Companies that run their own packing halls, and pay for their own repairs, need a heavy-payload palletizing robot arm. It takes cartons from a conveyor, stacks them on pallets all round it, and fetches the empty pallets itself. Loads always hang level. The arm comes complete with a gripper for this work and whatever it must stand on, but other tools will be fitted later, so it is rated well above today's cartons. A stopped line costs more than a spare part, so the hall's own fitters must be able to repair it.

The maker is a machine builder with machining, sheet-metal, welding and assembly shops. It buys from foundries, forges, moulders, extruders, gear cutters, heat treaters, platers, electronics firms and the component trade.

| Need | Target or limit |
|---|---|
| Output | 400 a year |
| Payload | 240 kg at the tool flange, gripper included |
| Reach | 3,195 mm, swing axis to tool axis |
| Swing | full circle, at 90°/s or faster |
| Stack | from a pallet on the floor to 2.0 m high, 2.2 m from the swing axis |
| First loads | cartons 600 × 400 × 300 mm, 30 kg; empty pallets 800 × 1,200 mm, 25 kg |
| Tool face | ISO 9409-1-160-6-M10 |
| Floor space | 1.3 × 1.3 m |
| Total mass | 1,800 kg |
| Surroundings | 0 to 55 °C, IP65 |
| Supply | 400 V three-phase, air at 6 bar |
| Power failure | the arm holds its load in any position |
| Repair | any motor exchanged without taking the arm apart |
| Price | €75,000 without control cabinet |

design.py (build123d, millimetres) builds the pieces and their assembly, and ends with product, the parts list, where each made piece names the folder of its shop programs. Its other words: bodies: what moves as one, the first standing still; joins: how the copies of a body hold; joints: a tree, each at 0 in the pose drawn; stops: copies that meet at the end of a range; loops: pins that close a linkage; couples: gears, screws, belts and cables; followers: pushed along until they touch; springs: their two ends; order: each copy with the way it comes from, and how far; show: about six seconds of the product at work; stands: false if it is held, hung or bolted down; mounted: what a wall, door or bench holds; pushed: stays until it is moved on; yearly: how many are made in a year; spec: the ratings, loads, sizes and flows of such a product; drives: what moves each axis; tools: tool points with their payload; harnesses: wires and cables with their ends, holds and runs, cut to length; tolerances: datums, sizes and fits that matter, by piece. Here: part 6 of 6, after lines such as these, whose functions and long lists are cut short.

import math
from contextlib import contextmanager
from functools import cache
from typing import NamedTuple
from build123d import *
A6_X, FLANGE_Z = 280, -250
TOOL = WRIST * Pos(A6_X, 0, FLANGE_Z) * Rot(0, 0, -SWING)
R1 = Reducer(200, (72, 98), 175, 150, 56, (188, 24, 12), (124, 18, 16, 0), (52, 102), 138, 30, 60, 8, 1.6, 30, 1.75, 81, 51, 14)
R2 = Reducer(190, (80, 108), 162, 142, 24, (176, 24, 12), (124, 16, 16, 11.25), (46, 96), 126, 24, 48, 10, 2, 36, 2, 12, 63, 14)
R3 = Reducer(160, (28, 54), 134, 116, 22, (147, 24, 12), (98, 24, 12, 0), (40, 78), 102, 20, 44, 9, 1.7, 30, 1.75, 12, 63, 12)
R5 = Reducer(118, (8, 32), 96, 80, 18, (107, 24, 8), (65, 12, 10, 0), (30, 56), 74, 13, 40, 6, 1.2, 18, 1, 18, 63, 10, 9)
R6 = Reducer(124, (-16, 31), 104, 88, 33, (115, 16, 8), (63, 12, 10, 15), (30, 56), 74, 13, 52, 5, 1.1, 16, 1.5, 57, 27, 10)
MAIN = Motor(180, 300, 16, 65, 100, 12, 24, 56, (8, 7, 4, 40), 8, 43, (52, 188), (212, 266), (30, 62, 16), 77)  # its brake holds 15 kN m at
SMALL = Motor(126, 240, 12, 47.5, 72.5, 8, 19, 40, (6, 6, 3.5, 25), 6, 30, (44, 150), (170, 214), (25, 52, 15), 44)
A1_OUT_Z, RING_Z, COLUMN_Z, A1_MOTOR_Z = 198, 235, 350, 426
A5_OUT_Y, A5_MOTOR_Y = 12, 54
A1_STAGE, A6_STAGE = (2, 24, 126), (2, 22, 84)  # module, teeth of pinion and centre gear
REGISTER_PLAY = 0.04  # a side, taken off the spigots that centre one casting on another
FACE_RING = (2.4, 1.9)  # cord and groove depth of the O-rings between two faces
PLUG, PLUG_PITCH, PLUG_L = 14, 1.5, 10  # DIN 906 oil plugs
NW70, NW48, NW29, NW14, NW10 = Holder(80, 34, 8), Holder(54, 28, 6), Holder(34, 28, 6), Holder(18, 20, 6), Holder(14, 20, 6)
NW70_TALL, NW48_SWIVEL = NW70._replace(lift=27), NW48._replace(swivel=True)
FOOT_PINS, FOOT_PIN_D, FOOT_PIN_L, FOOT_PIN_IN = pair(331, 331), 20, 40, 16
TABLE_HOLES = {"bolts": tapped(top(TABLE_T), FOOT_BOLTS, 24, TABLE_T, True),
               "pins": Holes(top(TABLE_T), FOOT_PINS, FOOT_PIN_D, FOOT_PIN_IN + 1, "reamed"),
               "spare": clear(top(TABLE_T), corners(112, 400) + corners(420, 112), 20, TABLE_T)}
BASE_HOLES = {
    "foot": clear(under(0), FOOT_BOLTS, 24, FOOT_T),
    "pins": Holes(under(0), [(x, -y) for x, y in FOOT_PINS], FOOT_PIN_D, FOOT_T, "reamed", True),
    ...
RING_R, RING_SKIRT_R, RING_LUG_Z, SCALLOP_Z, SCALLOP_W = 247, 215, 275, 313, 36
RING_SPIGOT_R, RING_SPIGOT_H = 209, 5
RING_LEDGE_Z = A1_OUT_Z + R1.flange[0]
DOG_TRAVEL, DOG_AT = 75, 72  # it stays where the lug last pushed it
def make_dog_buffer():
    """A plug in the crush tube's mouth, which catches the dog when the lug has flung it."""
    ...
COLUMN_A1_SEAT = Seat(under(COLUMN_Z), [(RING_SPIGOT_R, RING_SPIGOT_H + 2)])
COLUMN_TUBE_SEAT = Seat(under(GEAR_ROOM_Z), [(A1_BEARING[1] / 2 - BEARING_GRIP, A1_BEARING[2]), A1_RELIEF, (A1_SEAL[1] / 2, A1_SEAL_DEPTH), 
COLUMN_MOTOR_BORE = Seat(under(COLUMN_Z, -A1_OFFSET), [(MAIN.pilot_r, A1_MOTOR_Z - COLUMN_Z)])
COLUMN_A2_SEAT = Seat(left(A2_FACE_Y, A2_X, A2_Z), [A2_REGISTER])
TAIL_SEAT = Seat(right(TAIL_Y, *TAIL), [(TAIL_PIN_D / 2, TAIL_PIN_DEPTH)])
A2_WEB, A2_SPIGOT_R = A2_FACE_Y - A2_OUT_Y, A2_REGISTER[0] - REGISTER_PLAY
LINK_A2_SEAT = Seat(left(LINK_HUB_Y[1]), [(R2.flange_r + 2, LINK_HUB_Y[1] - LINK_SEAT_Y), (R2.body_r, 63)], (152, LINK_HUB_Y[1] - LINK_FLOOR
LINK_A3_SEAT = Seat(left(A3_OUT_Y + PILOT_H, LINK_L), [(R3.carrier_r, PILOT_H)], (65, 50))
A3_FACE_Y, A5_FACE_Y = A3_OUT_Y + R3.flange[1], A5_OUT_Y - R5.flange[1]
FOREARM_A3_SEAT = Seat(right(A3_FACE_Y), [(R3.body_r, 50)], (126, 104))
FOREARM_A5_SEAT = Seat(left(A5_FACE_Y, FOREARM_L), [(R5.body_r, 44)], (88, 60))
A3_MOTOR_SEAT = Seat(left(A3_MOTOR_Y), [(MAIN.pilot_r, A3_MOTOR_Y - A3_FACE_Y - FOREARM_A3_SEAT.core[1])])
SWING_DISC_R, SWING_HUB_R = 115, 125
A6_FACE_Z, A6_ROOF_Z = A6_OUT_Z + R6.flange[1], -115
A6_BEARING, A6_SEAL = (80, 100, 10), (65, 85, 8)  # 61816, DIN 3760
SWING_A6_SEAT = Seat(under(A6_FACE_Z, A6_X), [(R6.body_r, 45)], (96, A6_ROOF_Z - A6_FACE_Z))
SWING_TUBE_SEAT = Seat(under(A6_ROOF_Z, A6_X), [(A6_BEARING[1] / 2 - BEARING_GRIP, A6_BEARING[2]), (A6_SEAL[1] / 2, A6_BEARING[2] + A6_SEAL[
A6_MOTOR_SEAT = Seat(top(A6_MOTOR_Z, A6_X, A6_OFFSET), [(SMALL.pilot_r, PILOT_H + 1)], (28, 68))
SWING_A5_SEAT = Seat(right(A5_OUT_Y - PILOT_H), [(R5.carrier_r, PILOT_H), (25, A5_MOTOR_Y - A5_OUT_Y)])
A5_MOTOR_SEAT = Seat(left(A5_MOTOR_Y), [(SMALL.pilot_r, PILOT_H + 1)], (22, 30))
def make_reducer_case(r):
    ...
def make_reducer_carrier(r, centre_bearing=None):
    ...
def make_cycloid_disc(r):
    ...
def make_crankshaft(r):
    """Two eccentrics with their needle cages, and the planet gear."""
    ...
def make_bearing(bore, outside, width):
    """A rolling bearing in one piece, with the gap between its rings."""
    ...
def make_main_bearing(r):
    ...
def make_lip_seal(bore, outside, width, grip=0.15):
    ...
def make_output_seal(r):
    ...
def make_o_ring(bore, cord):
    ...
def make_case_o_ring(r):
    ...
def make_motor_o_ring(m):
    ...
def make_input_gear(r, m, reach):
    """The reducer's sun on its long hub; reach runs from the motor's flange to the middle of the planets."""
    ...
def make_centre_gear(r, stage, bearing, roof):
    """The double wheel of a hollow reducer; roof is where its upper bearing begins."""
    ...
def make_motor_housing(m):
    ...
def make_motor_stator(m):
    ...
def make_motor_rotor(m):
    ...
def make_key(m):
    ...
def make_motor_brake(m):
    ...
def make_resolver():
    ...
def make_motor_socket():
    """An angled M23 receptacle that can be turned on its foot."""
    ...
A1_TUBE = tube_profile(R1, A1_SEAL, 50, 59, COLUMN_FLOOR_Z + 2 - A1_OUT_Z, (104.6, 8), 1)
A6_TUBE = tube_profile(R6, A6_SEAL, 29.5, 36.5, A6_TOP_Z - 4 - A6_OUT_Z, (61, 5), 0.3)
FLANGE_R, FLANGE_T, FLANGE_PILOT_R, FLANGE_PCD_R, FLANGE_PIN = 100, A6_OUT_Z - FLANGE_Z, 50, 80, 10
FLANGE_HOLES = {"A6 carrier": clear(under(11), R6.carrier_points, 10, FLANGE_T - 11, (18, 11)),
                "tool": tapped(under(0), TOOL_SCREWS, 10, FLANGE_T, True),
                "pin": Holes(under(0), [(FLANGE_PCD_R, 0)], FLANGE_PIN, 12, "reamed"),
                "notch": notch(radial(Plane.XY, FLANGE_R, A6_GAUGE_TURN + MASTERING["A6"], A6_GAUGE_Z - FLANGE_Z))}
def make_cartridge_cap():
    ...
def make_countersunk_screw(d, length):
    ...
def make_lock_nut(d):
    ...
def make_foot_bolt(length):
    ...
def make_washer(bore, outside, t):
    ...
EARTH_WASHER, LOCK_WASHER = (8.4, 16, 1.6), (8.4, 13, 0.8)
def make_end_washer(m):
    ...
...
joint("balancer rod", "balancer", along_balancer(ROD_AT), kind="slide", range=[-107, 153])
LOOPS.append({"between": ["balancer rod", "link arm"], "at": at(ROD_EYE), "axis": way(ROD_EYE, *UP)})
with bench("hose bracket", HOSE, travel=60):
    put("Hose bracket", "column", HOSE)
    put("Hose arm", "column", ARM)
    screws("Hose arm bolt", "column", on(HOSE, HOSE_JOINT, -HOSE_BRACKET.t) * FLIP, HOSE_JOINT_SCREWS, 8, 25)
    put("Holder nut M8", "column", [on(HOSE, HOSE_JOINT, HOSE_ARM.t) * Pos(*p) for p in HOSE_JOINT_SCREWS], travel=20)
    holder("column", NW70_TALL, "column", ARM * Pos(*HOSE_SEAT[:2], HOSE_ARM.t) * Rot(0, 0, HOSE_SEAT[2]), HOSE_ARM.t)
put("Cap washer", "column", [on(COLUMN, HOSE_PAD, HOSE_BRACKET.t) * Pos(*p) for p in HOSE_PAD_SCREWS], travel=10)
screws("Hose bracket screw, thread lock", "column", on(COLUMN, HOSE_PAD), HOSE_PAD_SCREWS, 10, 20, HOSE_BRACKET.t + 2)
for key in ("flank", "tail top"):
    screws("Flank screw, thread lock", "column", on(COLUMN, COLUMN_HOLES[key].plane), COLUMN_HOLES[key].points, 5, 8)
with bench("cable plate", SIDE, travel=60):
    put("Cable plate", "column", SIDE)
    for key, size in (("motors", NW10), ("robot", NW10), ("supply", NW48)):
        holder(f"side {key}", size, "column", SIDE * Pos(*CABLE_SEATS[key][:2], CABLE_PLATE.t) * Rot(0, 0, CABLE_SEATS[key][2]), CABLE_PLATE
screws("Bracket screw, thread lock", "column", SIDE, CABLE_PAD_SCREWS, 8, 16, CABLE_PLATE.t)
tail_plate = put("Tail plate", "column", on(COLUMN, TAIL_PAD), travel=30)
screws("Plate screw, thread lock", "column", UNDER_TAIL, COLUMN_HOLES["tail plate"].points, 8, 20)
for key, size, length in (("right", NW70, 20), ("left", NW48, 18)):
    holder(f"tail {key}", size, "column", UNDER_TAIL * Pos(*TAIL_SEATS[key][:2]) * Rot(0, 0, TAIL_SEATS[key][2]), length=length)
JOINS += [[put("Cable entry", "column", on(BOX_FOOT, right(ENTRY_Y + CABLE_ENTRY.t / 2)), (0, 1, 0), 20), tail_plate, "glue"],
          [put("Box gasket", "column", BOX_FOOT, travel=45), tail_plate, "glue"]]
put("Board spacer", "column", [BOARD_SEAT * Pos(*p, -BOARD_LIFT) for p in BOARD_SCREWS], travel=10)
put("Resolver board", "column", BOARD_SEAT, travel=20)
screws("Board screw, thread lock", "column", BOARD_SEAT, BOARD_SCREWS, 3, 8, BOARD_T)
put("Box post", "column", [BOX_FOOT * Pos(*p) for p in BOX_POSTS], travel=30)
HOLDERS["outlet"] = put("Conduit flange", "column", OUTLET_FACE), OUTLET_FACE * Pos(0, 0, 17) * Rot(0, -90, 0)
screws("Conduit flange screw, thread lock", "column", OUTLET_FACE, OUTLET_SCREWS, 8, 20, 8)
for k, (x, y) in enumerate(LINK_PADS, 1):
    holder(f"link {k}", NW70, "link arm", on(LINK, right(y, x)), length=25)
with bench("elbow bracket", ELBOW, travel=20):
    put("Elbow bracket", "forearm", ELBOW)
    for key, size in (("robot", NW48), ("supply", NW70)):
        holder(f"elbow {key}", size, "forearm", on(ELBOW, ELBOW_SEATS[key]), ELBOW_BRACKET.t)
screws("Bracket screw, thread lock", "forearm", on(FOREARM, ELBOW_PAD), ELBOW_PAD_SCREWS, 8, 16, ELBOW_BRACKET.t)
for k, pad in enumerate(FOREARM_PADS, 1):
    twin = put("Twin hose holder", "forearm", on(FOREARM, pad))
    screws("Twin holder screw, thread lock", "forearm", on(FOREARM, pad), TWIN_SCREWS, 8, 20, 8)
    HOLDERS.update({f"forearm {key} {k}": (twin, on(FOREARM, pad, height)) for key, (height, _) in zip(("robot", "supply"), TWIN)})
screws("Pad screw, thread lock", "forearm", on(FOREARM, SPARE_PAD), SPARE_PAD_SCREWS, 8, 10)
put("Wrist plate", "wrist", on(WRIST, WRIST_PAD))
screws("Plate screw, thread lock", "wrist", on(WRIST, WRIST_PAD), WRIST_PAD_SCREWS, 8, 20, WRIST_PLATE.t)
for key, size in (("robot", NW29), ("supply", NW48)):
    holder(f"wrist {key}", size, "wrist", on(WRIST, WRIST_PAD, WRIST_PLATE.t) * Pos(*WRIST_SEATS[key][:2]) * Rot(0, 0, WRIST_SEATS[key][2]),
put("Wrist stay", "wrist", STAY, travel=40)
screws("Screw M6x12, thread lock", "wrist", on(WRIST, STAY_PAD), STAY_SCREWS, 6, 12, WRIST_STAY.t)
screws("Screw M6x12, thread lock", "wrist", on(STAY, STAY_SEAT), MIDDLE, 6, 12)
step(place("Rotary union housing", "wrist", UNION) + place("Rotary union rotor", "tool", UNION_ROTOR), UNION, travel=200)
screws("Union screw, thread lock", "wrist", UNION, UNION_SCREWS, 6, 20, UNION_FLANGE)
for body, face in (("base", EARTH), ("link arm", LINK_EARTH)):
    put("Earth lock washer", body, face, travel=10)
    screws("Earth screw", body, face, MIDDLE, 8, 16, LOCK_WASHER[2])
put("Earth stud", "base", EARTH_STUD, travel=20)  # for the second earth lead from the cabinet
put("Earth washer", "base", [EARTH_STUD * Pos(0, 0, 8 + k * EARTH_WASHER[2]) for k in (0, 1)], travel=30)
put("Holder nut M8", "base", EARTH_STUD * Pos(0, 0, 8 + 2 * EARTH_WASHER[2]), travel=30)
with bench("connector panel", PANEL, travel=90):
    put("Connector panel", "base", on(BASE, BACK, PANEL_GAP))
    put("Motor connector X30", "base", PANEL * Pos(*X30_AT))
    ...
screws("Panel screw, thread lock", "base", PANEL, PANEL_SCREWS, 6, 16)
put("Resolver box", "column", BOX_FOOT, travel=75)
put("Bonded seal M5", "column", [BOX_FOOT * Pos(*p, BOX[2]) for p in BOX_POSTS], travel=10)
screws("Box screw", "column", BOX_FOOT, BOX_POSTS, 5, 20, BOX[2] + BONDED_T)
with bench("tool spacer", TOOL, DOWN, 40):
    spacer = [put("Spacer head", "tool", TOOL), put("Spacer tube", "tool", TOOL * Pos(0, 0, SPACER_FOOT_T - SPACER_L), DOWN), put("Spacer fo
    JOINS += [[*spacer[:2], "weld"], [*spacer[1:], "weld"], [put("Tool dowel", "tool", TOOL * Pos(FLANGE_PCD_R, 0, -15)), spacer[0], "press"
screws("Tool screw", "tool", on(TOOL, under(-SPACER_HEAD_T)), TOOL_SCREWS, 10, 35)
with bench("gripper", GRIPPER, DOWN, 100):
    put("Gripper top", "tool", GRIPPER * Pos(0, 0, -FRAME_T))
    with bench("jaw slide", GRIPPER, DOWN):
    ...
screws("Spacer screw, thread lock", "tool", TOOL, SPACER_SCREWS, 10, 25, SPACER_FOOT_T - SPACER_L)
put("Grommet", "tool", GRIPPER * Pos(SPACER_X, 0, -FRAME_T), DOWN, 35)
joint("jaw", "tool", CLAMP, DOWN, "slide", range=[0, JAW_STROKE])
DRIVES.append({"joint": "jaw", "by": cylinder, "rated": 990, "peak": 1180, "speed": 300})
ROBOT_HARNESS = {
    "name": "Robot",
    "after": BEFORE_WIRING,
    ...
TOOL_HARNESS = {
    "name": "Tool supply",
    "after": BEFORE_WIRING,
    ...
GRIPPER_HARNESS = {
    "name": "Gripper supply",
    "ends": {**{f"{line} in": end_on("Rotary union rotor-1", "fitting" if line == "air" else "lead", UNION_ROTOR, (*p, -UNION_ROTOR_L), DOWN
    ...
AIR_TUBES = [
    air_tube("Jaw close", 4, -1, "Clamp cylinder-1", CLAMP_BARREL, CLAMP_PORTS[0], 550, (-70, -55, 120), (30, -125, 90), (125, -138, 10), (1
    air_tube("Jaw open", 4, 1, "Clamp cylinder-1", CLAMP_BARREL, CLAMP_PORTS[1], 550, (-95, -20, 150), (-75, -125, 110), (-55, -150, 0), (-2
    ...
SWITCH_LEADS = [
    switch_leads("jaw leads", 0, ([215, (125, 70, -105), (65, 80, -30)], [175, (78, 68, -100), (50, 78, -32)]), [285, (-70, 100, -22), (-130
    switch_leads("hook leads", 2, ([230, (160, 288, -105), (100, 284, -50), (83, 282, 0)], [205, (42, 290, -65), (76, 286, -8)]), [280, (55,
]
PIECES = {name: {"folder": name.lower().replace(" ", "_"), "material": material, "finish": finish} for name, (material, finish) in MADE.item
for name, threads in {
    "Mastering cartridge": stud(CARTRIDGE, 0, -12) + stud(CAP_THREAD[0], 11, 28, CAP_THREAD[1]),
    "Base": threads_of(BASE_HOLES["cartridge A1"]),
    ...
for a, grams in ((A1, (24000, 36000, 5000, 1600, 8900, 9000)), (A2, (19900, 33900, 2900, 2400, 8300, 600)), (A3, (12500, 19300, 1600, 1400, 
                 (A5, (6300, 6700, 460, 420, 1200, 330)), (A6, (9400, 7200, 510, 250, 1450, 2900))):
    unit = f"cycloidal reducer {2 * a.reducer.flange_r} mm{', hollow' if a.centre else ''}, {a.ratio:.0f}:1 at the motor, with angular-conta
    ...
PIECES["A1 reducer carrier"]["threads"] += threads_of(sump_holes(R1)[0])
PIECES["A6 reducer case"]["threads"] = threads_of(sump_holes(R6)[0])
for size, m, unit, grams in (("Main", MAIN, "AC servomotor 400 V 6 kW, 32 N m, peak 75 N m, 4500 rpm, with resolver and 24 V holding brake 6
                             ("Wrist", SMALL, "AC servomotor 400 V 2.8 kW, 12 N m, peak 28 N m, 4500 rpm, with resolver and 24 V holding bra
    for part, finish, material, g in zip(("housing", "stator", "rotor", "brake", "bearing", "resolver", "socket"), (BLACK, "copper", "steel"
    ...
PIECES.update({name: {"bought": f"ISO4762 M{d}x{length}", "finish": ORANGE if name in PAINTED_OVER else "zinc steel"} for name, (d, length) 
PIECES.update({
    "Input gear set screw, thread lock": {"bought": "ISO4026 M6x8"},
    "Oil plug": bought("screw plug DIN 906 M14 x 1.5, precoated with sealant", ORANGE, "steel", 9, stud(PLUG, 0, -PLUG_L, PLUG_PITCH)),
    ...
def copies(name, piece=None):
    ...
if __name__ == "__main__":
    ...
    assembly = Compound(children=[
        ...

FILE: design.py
        *copies("A3 cycloid disc", make_cycloid_disc(R3)),  # A3 cycloid disc
        *copies("A3 input gear", make_input_gear(R3, A3.motor, A3.reach)),  # A3 input gear
        *copies("A5 reducer case", make_reducer_case(R5)),  # A5 reducer case
        *copies("A5 reducer carrier", make_reducer_carrier(R5)),  # A5 reducer carrier
        *copies("A5 main bearing", make_main_bearing(R5)),  # A5 main bearing
        *copies("A5 output seal", make_output_seal(R5)),  # A5 output seal
        *copies("A5 case O-ring", make_case_o_ring(R5)),  # A5 case O-ring
        *copies("A5 crankshaft", make_crankshaft(R5)),  # A5 crankshaft
        *copies("A5 cycloid disc", make_cycloid_disc(R5)),  # A5 cycloid disc
        *copies("A5 carrier O-ring", make_motor_o_ring(A5.motor)),  # A5 carrier O-ring
        *copies("A5 input gear", make_input_gear(R5, A5.motor, A5.reach)),  # A5 input gear
        *copies("A6 reducer case", make_reducer_case(R6)),  # A6 reducer case
        *copies("A6 reducer carrier", make_reducer_carrier(R6, A6_BEARING)),  # A6 reducer carrier
        *copies("A6 main bearing", make_main_bearing(R6)),  # A6 main bearing
        *copies("A6 output seal", make_output_seal(R6)),  # A6 output seal
        *copies("A6 case O-ring", make_case_o_ring(R6)),  # A6 case O-ring
        *copies("A6 crankshaft", make_crankshaft(R6)),  # A6 crankshaft
        *copies("A6 cycloid disc", make_cycloid_disc(R6)),  # A6 cycloid disc
        *copies("A6 centre gear", make_centre_gear(R6, A6_STAGE, *A6.centre)),  # A6 centre gear
        *copies("A6 carrier bearing", make_bearing(*A6_BEARING)),  # A6 carrier bearing
        *copies("A6 centre bearing", make_bearing(*A6_BEARING)),  # A6 centre bearing
        *copies("A6 tube seal", make_lip_seal(*A6_SEAL)),  # A6 tube seal
        *copies("A6 pinion washer", make_end_washer(A6.motor)),  # A6 pinion washer
        *copies("Main motor housing", make_motor_housing(MAIN)),  # Main motor housing
        *copies("Main motor stator", make_motor_stator(MAIN)),  # Main motor stator
        *copies("Main motor rotor", make_motor_rotor(MAIN)),  # Main motor rotor
        *copies("Main motor brake", make_motor_brake(MAIN)),  # Main motor brake
        *copies("Main motor bearing", make_bearing(*MAIN.bearing)),  # Main motor bearing
        *copies("Main motor resolver", make_resolver()),  # Main motor resolver
        *copies("Main motor socket", make_motor_socket()),  # Main motor socket
        *copies("Main motor O-ring", make_motor_o_ring(MAIN)),  # Main motor O-ring
        *copies("Main motor key", make_key(MAIN)),  # Main motor key
        *copies("Wrist motor housing", make_motor_housing(SMALL)),  # Wrist motor housing
        *copies("Wrist motor stator", make_motor_stator(SMALL)),  # Wrist motor stator
        *copies("Wrist motor rotor", make_motor_rotor(SMALL)),  # Wrist motor rotor
        *copies("Wrist motor brake", make_motor_brake(SMALL)),  # Wrist motor brake
        *copies("Wrist motor bearing", make_bearing(*SMALL.bearing)),  # Wrist motor bearing
        *copies("Wrist motor resolver", make_resolver()),  # Wrist motor resolver
        *copies("Wrist motor socket", make_motor_socket()),  # Wrist motor socket
        *copies("Wrist motor O-ring", make_motor_o_ring(SMALL)),  # Wrist motor O-ring
        *copies("Wrist motor key", make_key(SMALL)),  # Wrist motor key
        *copies("Input gear set screw, thread lock", make_set_screw(6, 8)),  # Input gear set screw, thread lock
        *copies("Oil plug", make_set_screw(PLUG, PLUG_L)),  # Oil plug
        *copies("Foot dowel", make_dowel(FOOT_PIN_D, FOOT_PIN_L)),  # Foot dowel
        *copies("Foot washer", make_washer(25, 44, 4)),  # Foot washer
        *copies("Foot bolt", make_foot_bolt(60)),  # Foot bolt
        *copies("A1 ring O-ring", make_o_ring(435, 3)),  # A1 ring O-ring
        *copies("Panel spacer", make_washer(6.4, 12, PANEL_GAP)),  # Panel spacer
        *copies("Earth washer", make_washer(*EARTH_WASHER)),  # Earth washer
        *copies("Earth lock washer", make_washer(*LOCK_WASHER)),  # Earth lock washer
        *copies("Earth stud", make_fitting(8, 14, 17, 4, 28)),  # Earth stud
        *copies("Motor connector X30", make_motor_connector()),  # Motor connector X30
        *copies("Data connector X31", make_bulkhead(20)),  # Data connector X31
        *copies("Air bulkhead", make_bulkhead(20)),  # Air bulkhead
        *copies("Bus connector", make_bulkhead(16)),  # Bus connector
        *copies("Power connector", make_bulkhead(16)),  # Power connector
        *copies("X30 rear hood", make_rear_hood()),  # X30 rear hood
        *copies("Bulkhead nut M20", make_thin_nut(20, 25, 5)),  # Bulkhead nut M20
        *copies("Bulkhead nut M16", make_thin_nut(16, 21, 5)),  # Bulkhead nut M16
        *copies("A1 buffer", make_dog_buffer()),  # A1 buffer
        *copies("A2 buffer", make_a2_buffer()),  # A2 buffer
        *copies("A3 buffer", make_stud_buffer(*STUD_BUFFERS["A3"])),  # A3 buffer
        *copies("A5 buffer", make_stud_buffer(*STUD_BUFFERS["A5"])),  # A5 buffer
        *copies("A5 carrier washer", make_washer(*A5_WASHER)),  # A5 carrier washer
        *copies("Cartridge cap", make_cartridge_cap()),  # Cartridge cap
        *copies("Pivot bearing outer ring", make_pivot_outer_ring()),  # Pivot bearing outer ring
        *copies("Pivot bearing inner ring", make_pivot_inner_ring()),  # Pivot bearing inner ring
        *copies("Pivot circlip", make_circlip()),  # Pivot circlip
        *copies("Cap washer", make_washer(10.5, 20, 2)),  # Cap washer
        *copies("Bellows", make_bellows()),  # Bellows
        *copies("Rod guide band", make_groove_ring("Rod guide band")),  # Rod guide band
        *copies("Rod seal", make_groove_ring("Rod seal")),  # Rod seal
        *copies("Rod lip seal", make_groove_ring("Rod lip seal")),  # Rod lip seal
        *copies("Rod wiper", make_rod_wiper()),  # Rod wiper
        *copies("Piston guide band", make_groove_ring("Piston guide band")),  # Piston guide band
        *copies("Piston seal", make_groove_ring("Piston seal")),  # Piston seal
        *copies("Barrel O-ring", make_o_ring(63, FACE_RING[0])),  # Barrel O-ring
        *copies("Piston O-ring", make_o_ring(20.5, FACE_RING[0])),  # Piston O-ring
        *copies("Post O-ring", make_o_ring(*POST_RING)),  # Post O-ring
        *copies("Post nut", make_thin_nut(POST_NUT[0], 36, POST_NUT[1])),  # Post nut
        *copies("Balancer set screw, thread lock", make_set_screw(8, 10)),  # Balancer set screw, thread lock
        *copies("Breather", make_fitting(5, 5, 14, 6.5, 34)),  # Breather
        *copies("Burst disc", make_fitting(GAUGE_THREAD, PORT_STUD, 24, 11, 14)),  # Burst disc
        *copies("Bleed cap", make_valve_cap()),  # Bleed cap
        *copies("Bonded seal M18", make_bonded_seal(GAS_THREAD)),  # Bonded seal M18
        *copies("Bonded seal M12", make_bonded_seal(GAUGE_THREAD)),  # Bonded seal M12
        *copies("Bonded seal M5", make_bonded_seal(5)),  # Bonded seal M5
        *copies("Accumulator", make_accumulator()),  # Accumulator
        *copies("Pressure gauge", make_pressure_gauge()),  # Pressure gauge
        *copies("Port plug", make_collar_plug()),  # Port plug
        *copies("Test coupling", make_test_coupling()),  # Test coupling
        *copies("Valve cap", make_valve_cap()),  # Valve cap
        *copies("Hose holder NW70", make_conduit_holder(NW70)),  # Hose holder NW70
        *copies("Hose holder NW70 tall", make_conduit_holder(NW70_TALL)),  # Hose holder NW70 tall
        *copies("Hose holder NW48", make_conduit_holder(NW48)),  # Hose holder NW48
        *copies("Hose holder NW29", make_conduit_holder(NW29)),  # Hose holder NW29
        *copies("Hose holder NW10", make_conduit_holder(NW10)),  # Hose holder NW10
        *copies("Hose holder NW48 swivel", make_conduit_holder(NW48_SWIVEL)),  # Hose holder NW48 swivel
        *copies("Hose holder NW14", make_conduit_holder(NW14)),  # Hose holder NW14
        *copies("Holder nut M6", make_lock_nut(6)),  # Holder nut M6
        *copies("Holder nut M8", make_lock_nut(8)),  # Holder nut M8
        *copies("Twin hose holder", make_twin_holder()),  # Twin hose holder
        *copies("Conduit flange", make_conduit_flange()),  # Conduit flange
        *copies("Board spacer", make_spacer_bolt(3, BOARD_LIFT, 5.5)),  # Board spacer
        *copies("Box post", make_spacer_bolt(5, BOX_POST_L, 8)),  # Box post
        *copies("Jaw screw, thread lock", make_countersunk_screw(8, 25)),  # Jaw screw, thread lock
        *copies("Tool dowel", make_dowel(FLANGE_PIN, 24)),  # Tool dowel
        *copies("Clamp cylinder", make_clamp_cylinder()),  # Clamp cylinder
        *copies("Clamp piston", make_clamp_piston()),  # Clamp piston
        *copies("Cylinder sleeve", make_washer(8.4, 16, CLAMP_SLEEVE)),  # Cylinder sleeve
        *copies("Rotary union housing", make_union_housing()),  # Rotary union housing
        *copies("Rotary union rotor", make_union_rotor()),  # Rotary union rotor
        *copies("Grommet", make_grommet()),  # Grommet
        *copies("Hook cylinder", make_hook_cylinder()),  # Hook cylinder
        *copies("Hook piston", make_hook_piston()),  # Hook piston
        *copies("Linear bush", make_linear_bush()),  # Linear bush
        *copies("Flange bearing", make_flange_bearing()),  # Flange bearing
        *copies("Flange bearing insert", make_flange_bearing_insert()),  # Flange bearing insert
        *copies("Locking assembly", make_locking_assembly()),  # Locking assembly
        *copies("Stud clip", make_e_clip()),  # Stud clip
        *copies("Valve terminal", make_valve_terminal()),  # Valve terminal
        *copies("Bearing set screw", make_set_screw(5, 5)),  # Bearing set screw
        *copies("Foot diamond pin", make_diamond_pin(FOOT_PIN_D, FOOT_PIN_L)),  # Foot diamond pin
        *copies("A1 case screw, thread sealant"),  # A1 case screw, thread sealant
        *copies("Ring screw"),  # Ring screw
        *copies("A1 carrier screw"),  # A1 carrier screw
        *copies("Holder bolt M6"),  # Holder bolt M6
        *copies("Bracket screw, thread lock"),  # Bracket screw, thread lock
        *copies("Earth screw"),  # Earth screw
        *copies("Connector screw"),  # Connector screw
        *copies("Panel screw, thread lock"),  # Panel screw, thread lock
        *copies("Stop screw, thread lock"),  # Stop screw, thread lock
        *copies("A1 pinion screw, thread lock"),  # A1 pinion screw, thread lock
        *copies("Main motor screw"),  # Main motor screw
        *copies("A2 flange screw"),  # A2 flange screw
        *copies("A2 case screw"),  # A2 case screw
        *copies("Buffer screw"),  # Buffer screw
        *copies("A2 carrier screw"),  # A2 carrier screw
        *copies("A3 case screw"),  # A3 case screw
        *copies("A5 case screw"),  # A5 case screw
        *copies("A3 carrier screw"),  # A3 carrier screw
        *copies("A6 case screw"),  # A6 case screw
        *copies("A6 carrier screw"),  # A6 carrier screw
        *copies("A5 carrier screw, thread lock"),  # A5 carrier screw, thread lock
        *copies("Wrist motor screw"),  # Wrist motor screw
        *copies("A6 pinion screw, thread lock"),  # A6 pinion screw, thread lock
        *copies("Pivot cap screw"),  # Pivot cap screw
        *copies("Pin plate screw, thread lock"),  # Pin plate screw, thread lock
        *copies("Hose bracket screw, thread lock"),  # Hose bracket screw, thread lock
        *copies("Holder bolt M8"),  # Holder bolt M8
        *copies("Plate screw, thread lock"),  # Plate screw, thread lock
        *copies("Holder screw M8x20, thread lock"),  # Holder screw M8x20, thread lock
        *copies("Holder screw M6x18, thread lock"),  # Holder screw M6x18, thread lock
        *copies("Board screw, thread lock"),  # Board screw, thread lock
        *copies("Conduit flange screw, thread lock"),  # Conduit flange screw, thread lock
        *copies("Holder screw M8x25, thread lock"),  # Holder screw M8x25, thread lock
        *copies("Twin holder screw, thread lock"),  # Twin holder screw, thread lock
        *copies("Box screw"),  # Box screw
        *copies("Tool screw"),  # Tool screw
        *copies("Clamp cylinder screw"),  # Clamp cylinder screw
        *copies("Bush screw"),  # Bush screw
        *copies("Frame screw"),  # Frame screw
        *copies("Flange bearing screw"),  # Flange bearing screw
        *copies("Valve terminal screw"),  # Valve terminal screw
        *copies("Holder screw M6x20, thread lock"),  # Holder screw M6x20, thread lock
        *copies("Spacer screw, thread lock"),  # Spacer screw, thread lock
        *copies("Hose arm bolt"),  # Hose arm bolt
        *copies("Flank screw, thread lock"),  # Flank screw, thread lock
        *copies("Pad screw, thread lock"),  # Pad screw, thread lock
        *copies("Screw M6x12, thread lock"),  # Screw M6x12, thread lock
        *copies("Union screw, thread lock"),  # Union screw, thread lock
    ])


def fits(*seats, holes=(), shafts=(), pins=None, position=0.1, datums=(), centred=()):
    """H7 on each step of these seats and on holes, h7 on shafts, and close places for pin holes and for the seats that are centred on the datums."""
    def walls(seat):
        return [at(seat.plane.location, r, 0, 1 - depth) for r, depth in seat.steps]

    features = [{"at": p, "size": "H7", "ra": 1.6, **({"position": position} if s in centred else {})} for s in (*seats, *centred) for p in walls(s)]
    features += [{"at": list(p), "size": size, "ra": 1.6} for size, points in (("H7", holes), ("h7", shafts)) for p in points]
    features += [{"at": at(p, z=-5), "size": "H7", "position": position} for p in (pins.places if pins else ())]
    return {"general": "ISO 2768-mK", "features": features, **({"datums": [list(p) for p in datums]} if datums else {})}


def sealing(*faces):
    """Faces on which seals sit or run, and those that set the gap behind them: fit, roughness, radius and height."""
    return {"general": "ISO 2768-mK", "features": [{"at": [r, 0, z], "size": size, "ra": ra} for size, ra, r, z in faces]}


# With the pilots' play, the A6 gear centres and the suns of A3 and A5 stay within 0.2 of their place; their backlash lasts to 0.33
TOLERANCES = {
    "Pedestal top": fits(pins=TABLE_HOLES["pins"], position=0.2),  # the diamond pin takes the error in pitch
    "Base": fits(holes=[(R1.carrier_r, 0, A1_OUT_Z + 1)], pins=BASE_HOLES["pins"]),
    "A1 ring": fits(holes=[(R1.body_r, 0, RING_LEDGE_Z - 5)], shafts=[(RING_SPIGOT_R - REGISTER_PLAY, 0, COLUMN_Z + 2)], datums=[(0, RING_R - 3, COLUMN_Z), (R1.body_r, 0, RING_LEDGE_Z - 5)]),
    "Rotating column": fits(COLUMN_A1_SEAT, COLUMN_A2_SEAT, TAIL_SEAT, centred=(COLUMN_TUBE_SEAT, COLUMN_MOTOR_BORE), datums=[(RING_R - 3, 0, COLUMN_Z), (RING_SPIGOT_R, 0, COLUMN_Z + 4)]),
    "A2 flange": fits(holes=[(MAIN.pilot_r, 0, -5), (R2.carrier_r, 0, -A2_WEB - 1)], shafts=[(A2_SPIGOT_R, 0, -3)]),
    "Link arm": fits(LINK_A2_SEAT, LINK_A3_SEAT),
    "Forearm": fits(FOREARM_A3_SEAT, FOREARM_A5_SEAT, centred=(A3_MOTOR_SEAT,), position=0.2, datums=[(0, A3_FACE_Y, R3.flange_r - 3), (R3.body_r, A3_FACE_Y + 25, 0)]),
    "Swing frame": fits(SWING_A6_SEAT, centred=(SWING_TUBE_SEAT, A6_MOTOR_SEAT, SWING_A5_SEAT, A5_MOTOR_SEAT),
                        datums=[(A6_X, 5 - SWING_HUB_R, A6_FACE_Z), (A6_X + R6.body_r, 0, A6_FACE_Z + 25), (0, A5_OUT_Y, 45)]),
    "Tool flange": fits(holes=[(FLANGE_PILOT_R, 0, 4), (R6.carrier_r, 0, FLANGE_T + 1)], pins=FLANGE_HOLES["pin"]),
    "Cylinder barrel": sealing(("H8", 0.2, BORE / 2, BARREL_L / 2)),
    "Piston rod": sealing(("h7", 0.2, PISTON_ROD[7][0], ROD_L / 2)),
    "Cylinder head": sealing(*[("H9", 1.6, d / 2, z + width / 2) for d, z, width in ROD_GROOVES.values()], *[("H8", 1.6, GLAND_R, z - 1.5) for _, z, _ in ROD_GROOVES.values()],
                             ("H11", 3.2, WIPER_MOUTH / 2, HEAD_L + NOSE_L - 1)),
    "Piston": sealing(*[("h9", 1.6, d / 2, z + width / 2) for d, z, width in PISTON_GROOVES.values()], *[("h8", 1.6, BORE / 2 - METAL_GAP, z) for z in (3.5, 17, 26)]),
    **{name: sealing(("h9", 0.4, tube[6][0], tube[6][1] - 8), ("js6", 0.8, tube[4][0], 12)) for name, tube in (("A1 cable tube", A1_TUBE), ("A6 cable tube", A6_TUBE))},
    "Jaw carrier": fits(*GUIDE_SOCKETS),
    "together": [["Spacer foot", "Gripper top"]],
}

product = {
    "name": "Five-axis palletizing robot arm with pedestal and carton gripper",
    "yearly": 400,
    "pieces": PIECES,
    "bodies": BODIES,
    "joins": JOINS,
    "joints": JOINTS,
    "couples": COUPLES,
    "loops": LOOPS,
    "followers": [{"joint": "stop dog", "between": ["Stop dog-1", "A1 ring-1"], "pushed": True}],
    "stops": [{"joint": "stop dog", "at": s * DOG_TRAVEL - DOG_AT, "between": ["Stop dog-1", f"A1 buffer-{k}"]} for s, k in ((1, 1), (-1, 2))],
    "springs": [{"copy": "Bellows-1", "from": ["balancer", at(along_balancer(HEAD_AT + HEAD_L))], "to": ["balancer rod", at(along_balancer(SPAN - EYE_NECK))]}],
    "drives": DRIVES,
    "tools": [{"on": "Tool flange-1", "at": at(TOOL), "payload_kg": 240}],
    "harnesses": [ROBOT_HARNESS, TOOL_HARNESS, GRIPPER_HARNESS, *AIR_TUBES, *SWITCH_LEADS],
    "tolerances": TOLERANCES,
    "order": ORDER[0],
    "show": [{"move": {"jaw": 100}, "seconds": 0.5},
             {"move": {"A2": 40, "A3": -36, "A5": 76}, "seconds": 1.2},
             {"move": {"A1": -150, "A6": 90}, "seconds": 1.8},
             {"move": {"A2": -12, "A3": -42, "A5": 30}, "seconds": 1.2},
             {"move": {"jaw": 0, "hook piston 1": HOOK_STROKE}, "seconds": 0.6},
             {"move": {"A2": 40, "A3": -36, "A5": 76, "hook piston 1": 0}, "seconds": 1},
             {"move": {"A1": 0, "A2": 0, "A3": 0, "A5": 0, "A6": 0}, "seconds": 1.8}],
    "stands": False,  # only when it is anchored
    "mounted": soles,  # twelve M20 anchors belong to the floor
    "spec": {"grams": 1103000 + 410000 + 60000,
             "volts": 400, "ip": 65, "celsius": [0, 55], "mates": [["Tool flange-1", "PCD 160"]], "loads": [{"in": "Cylinder barrel-1", "bar": 350}]},
}
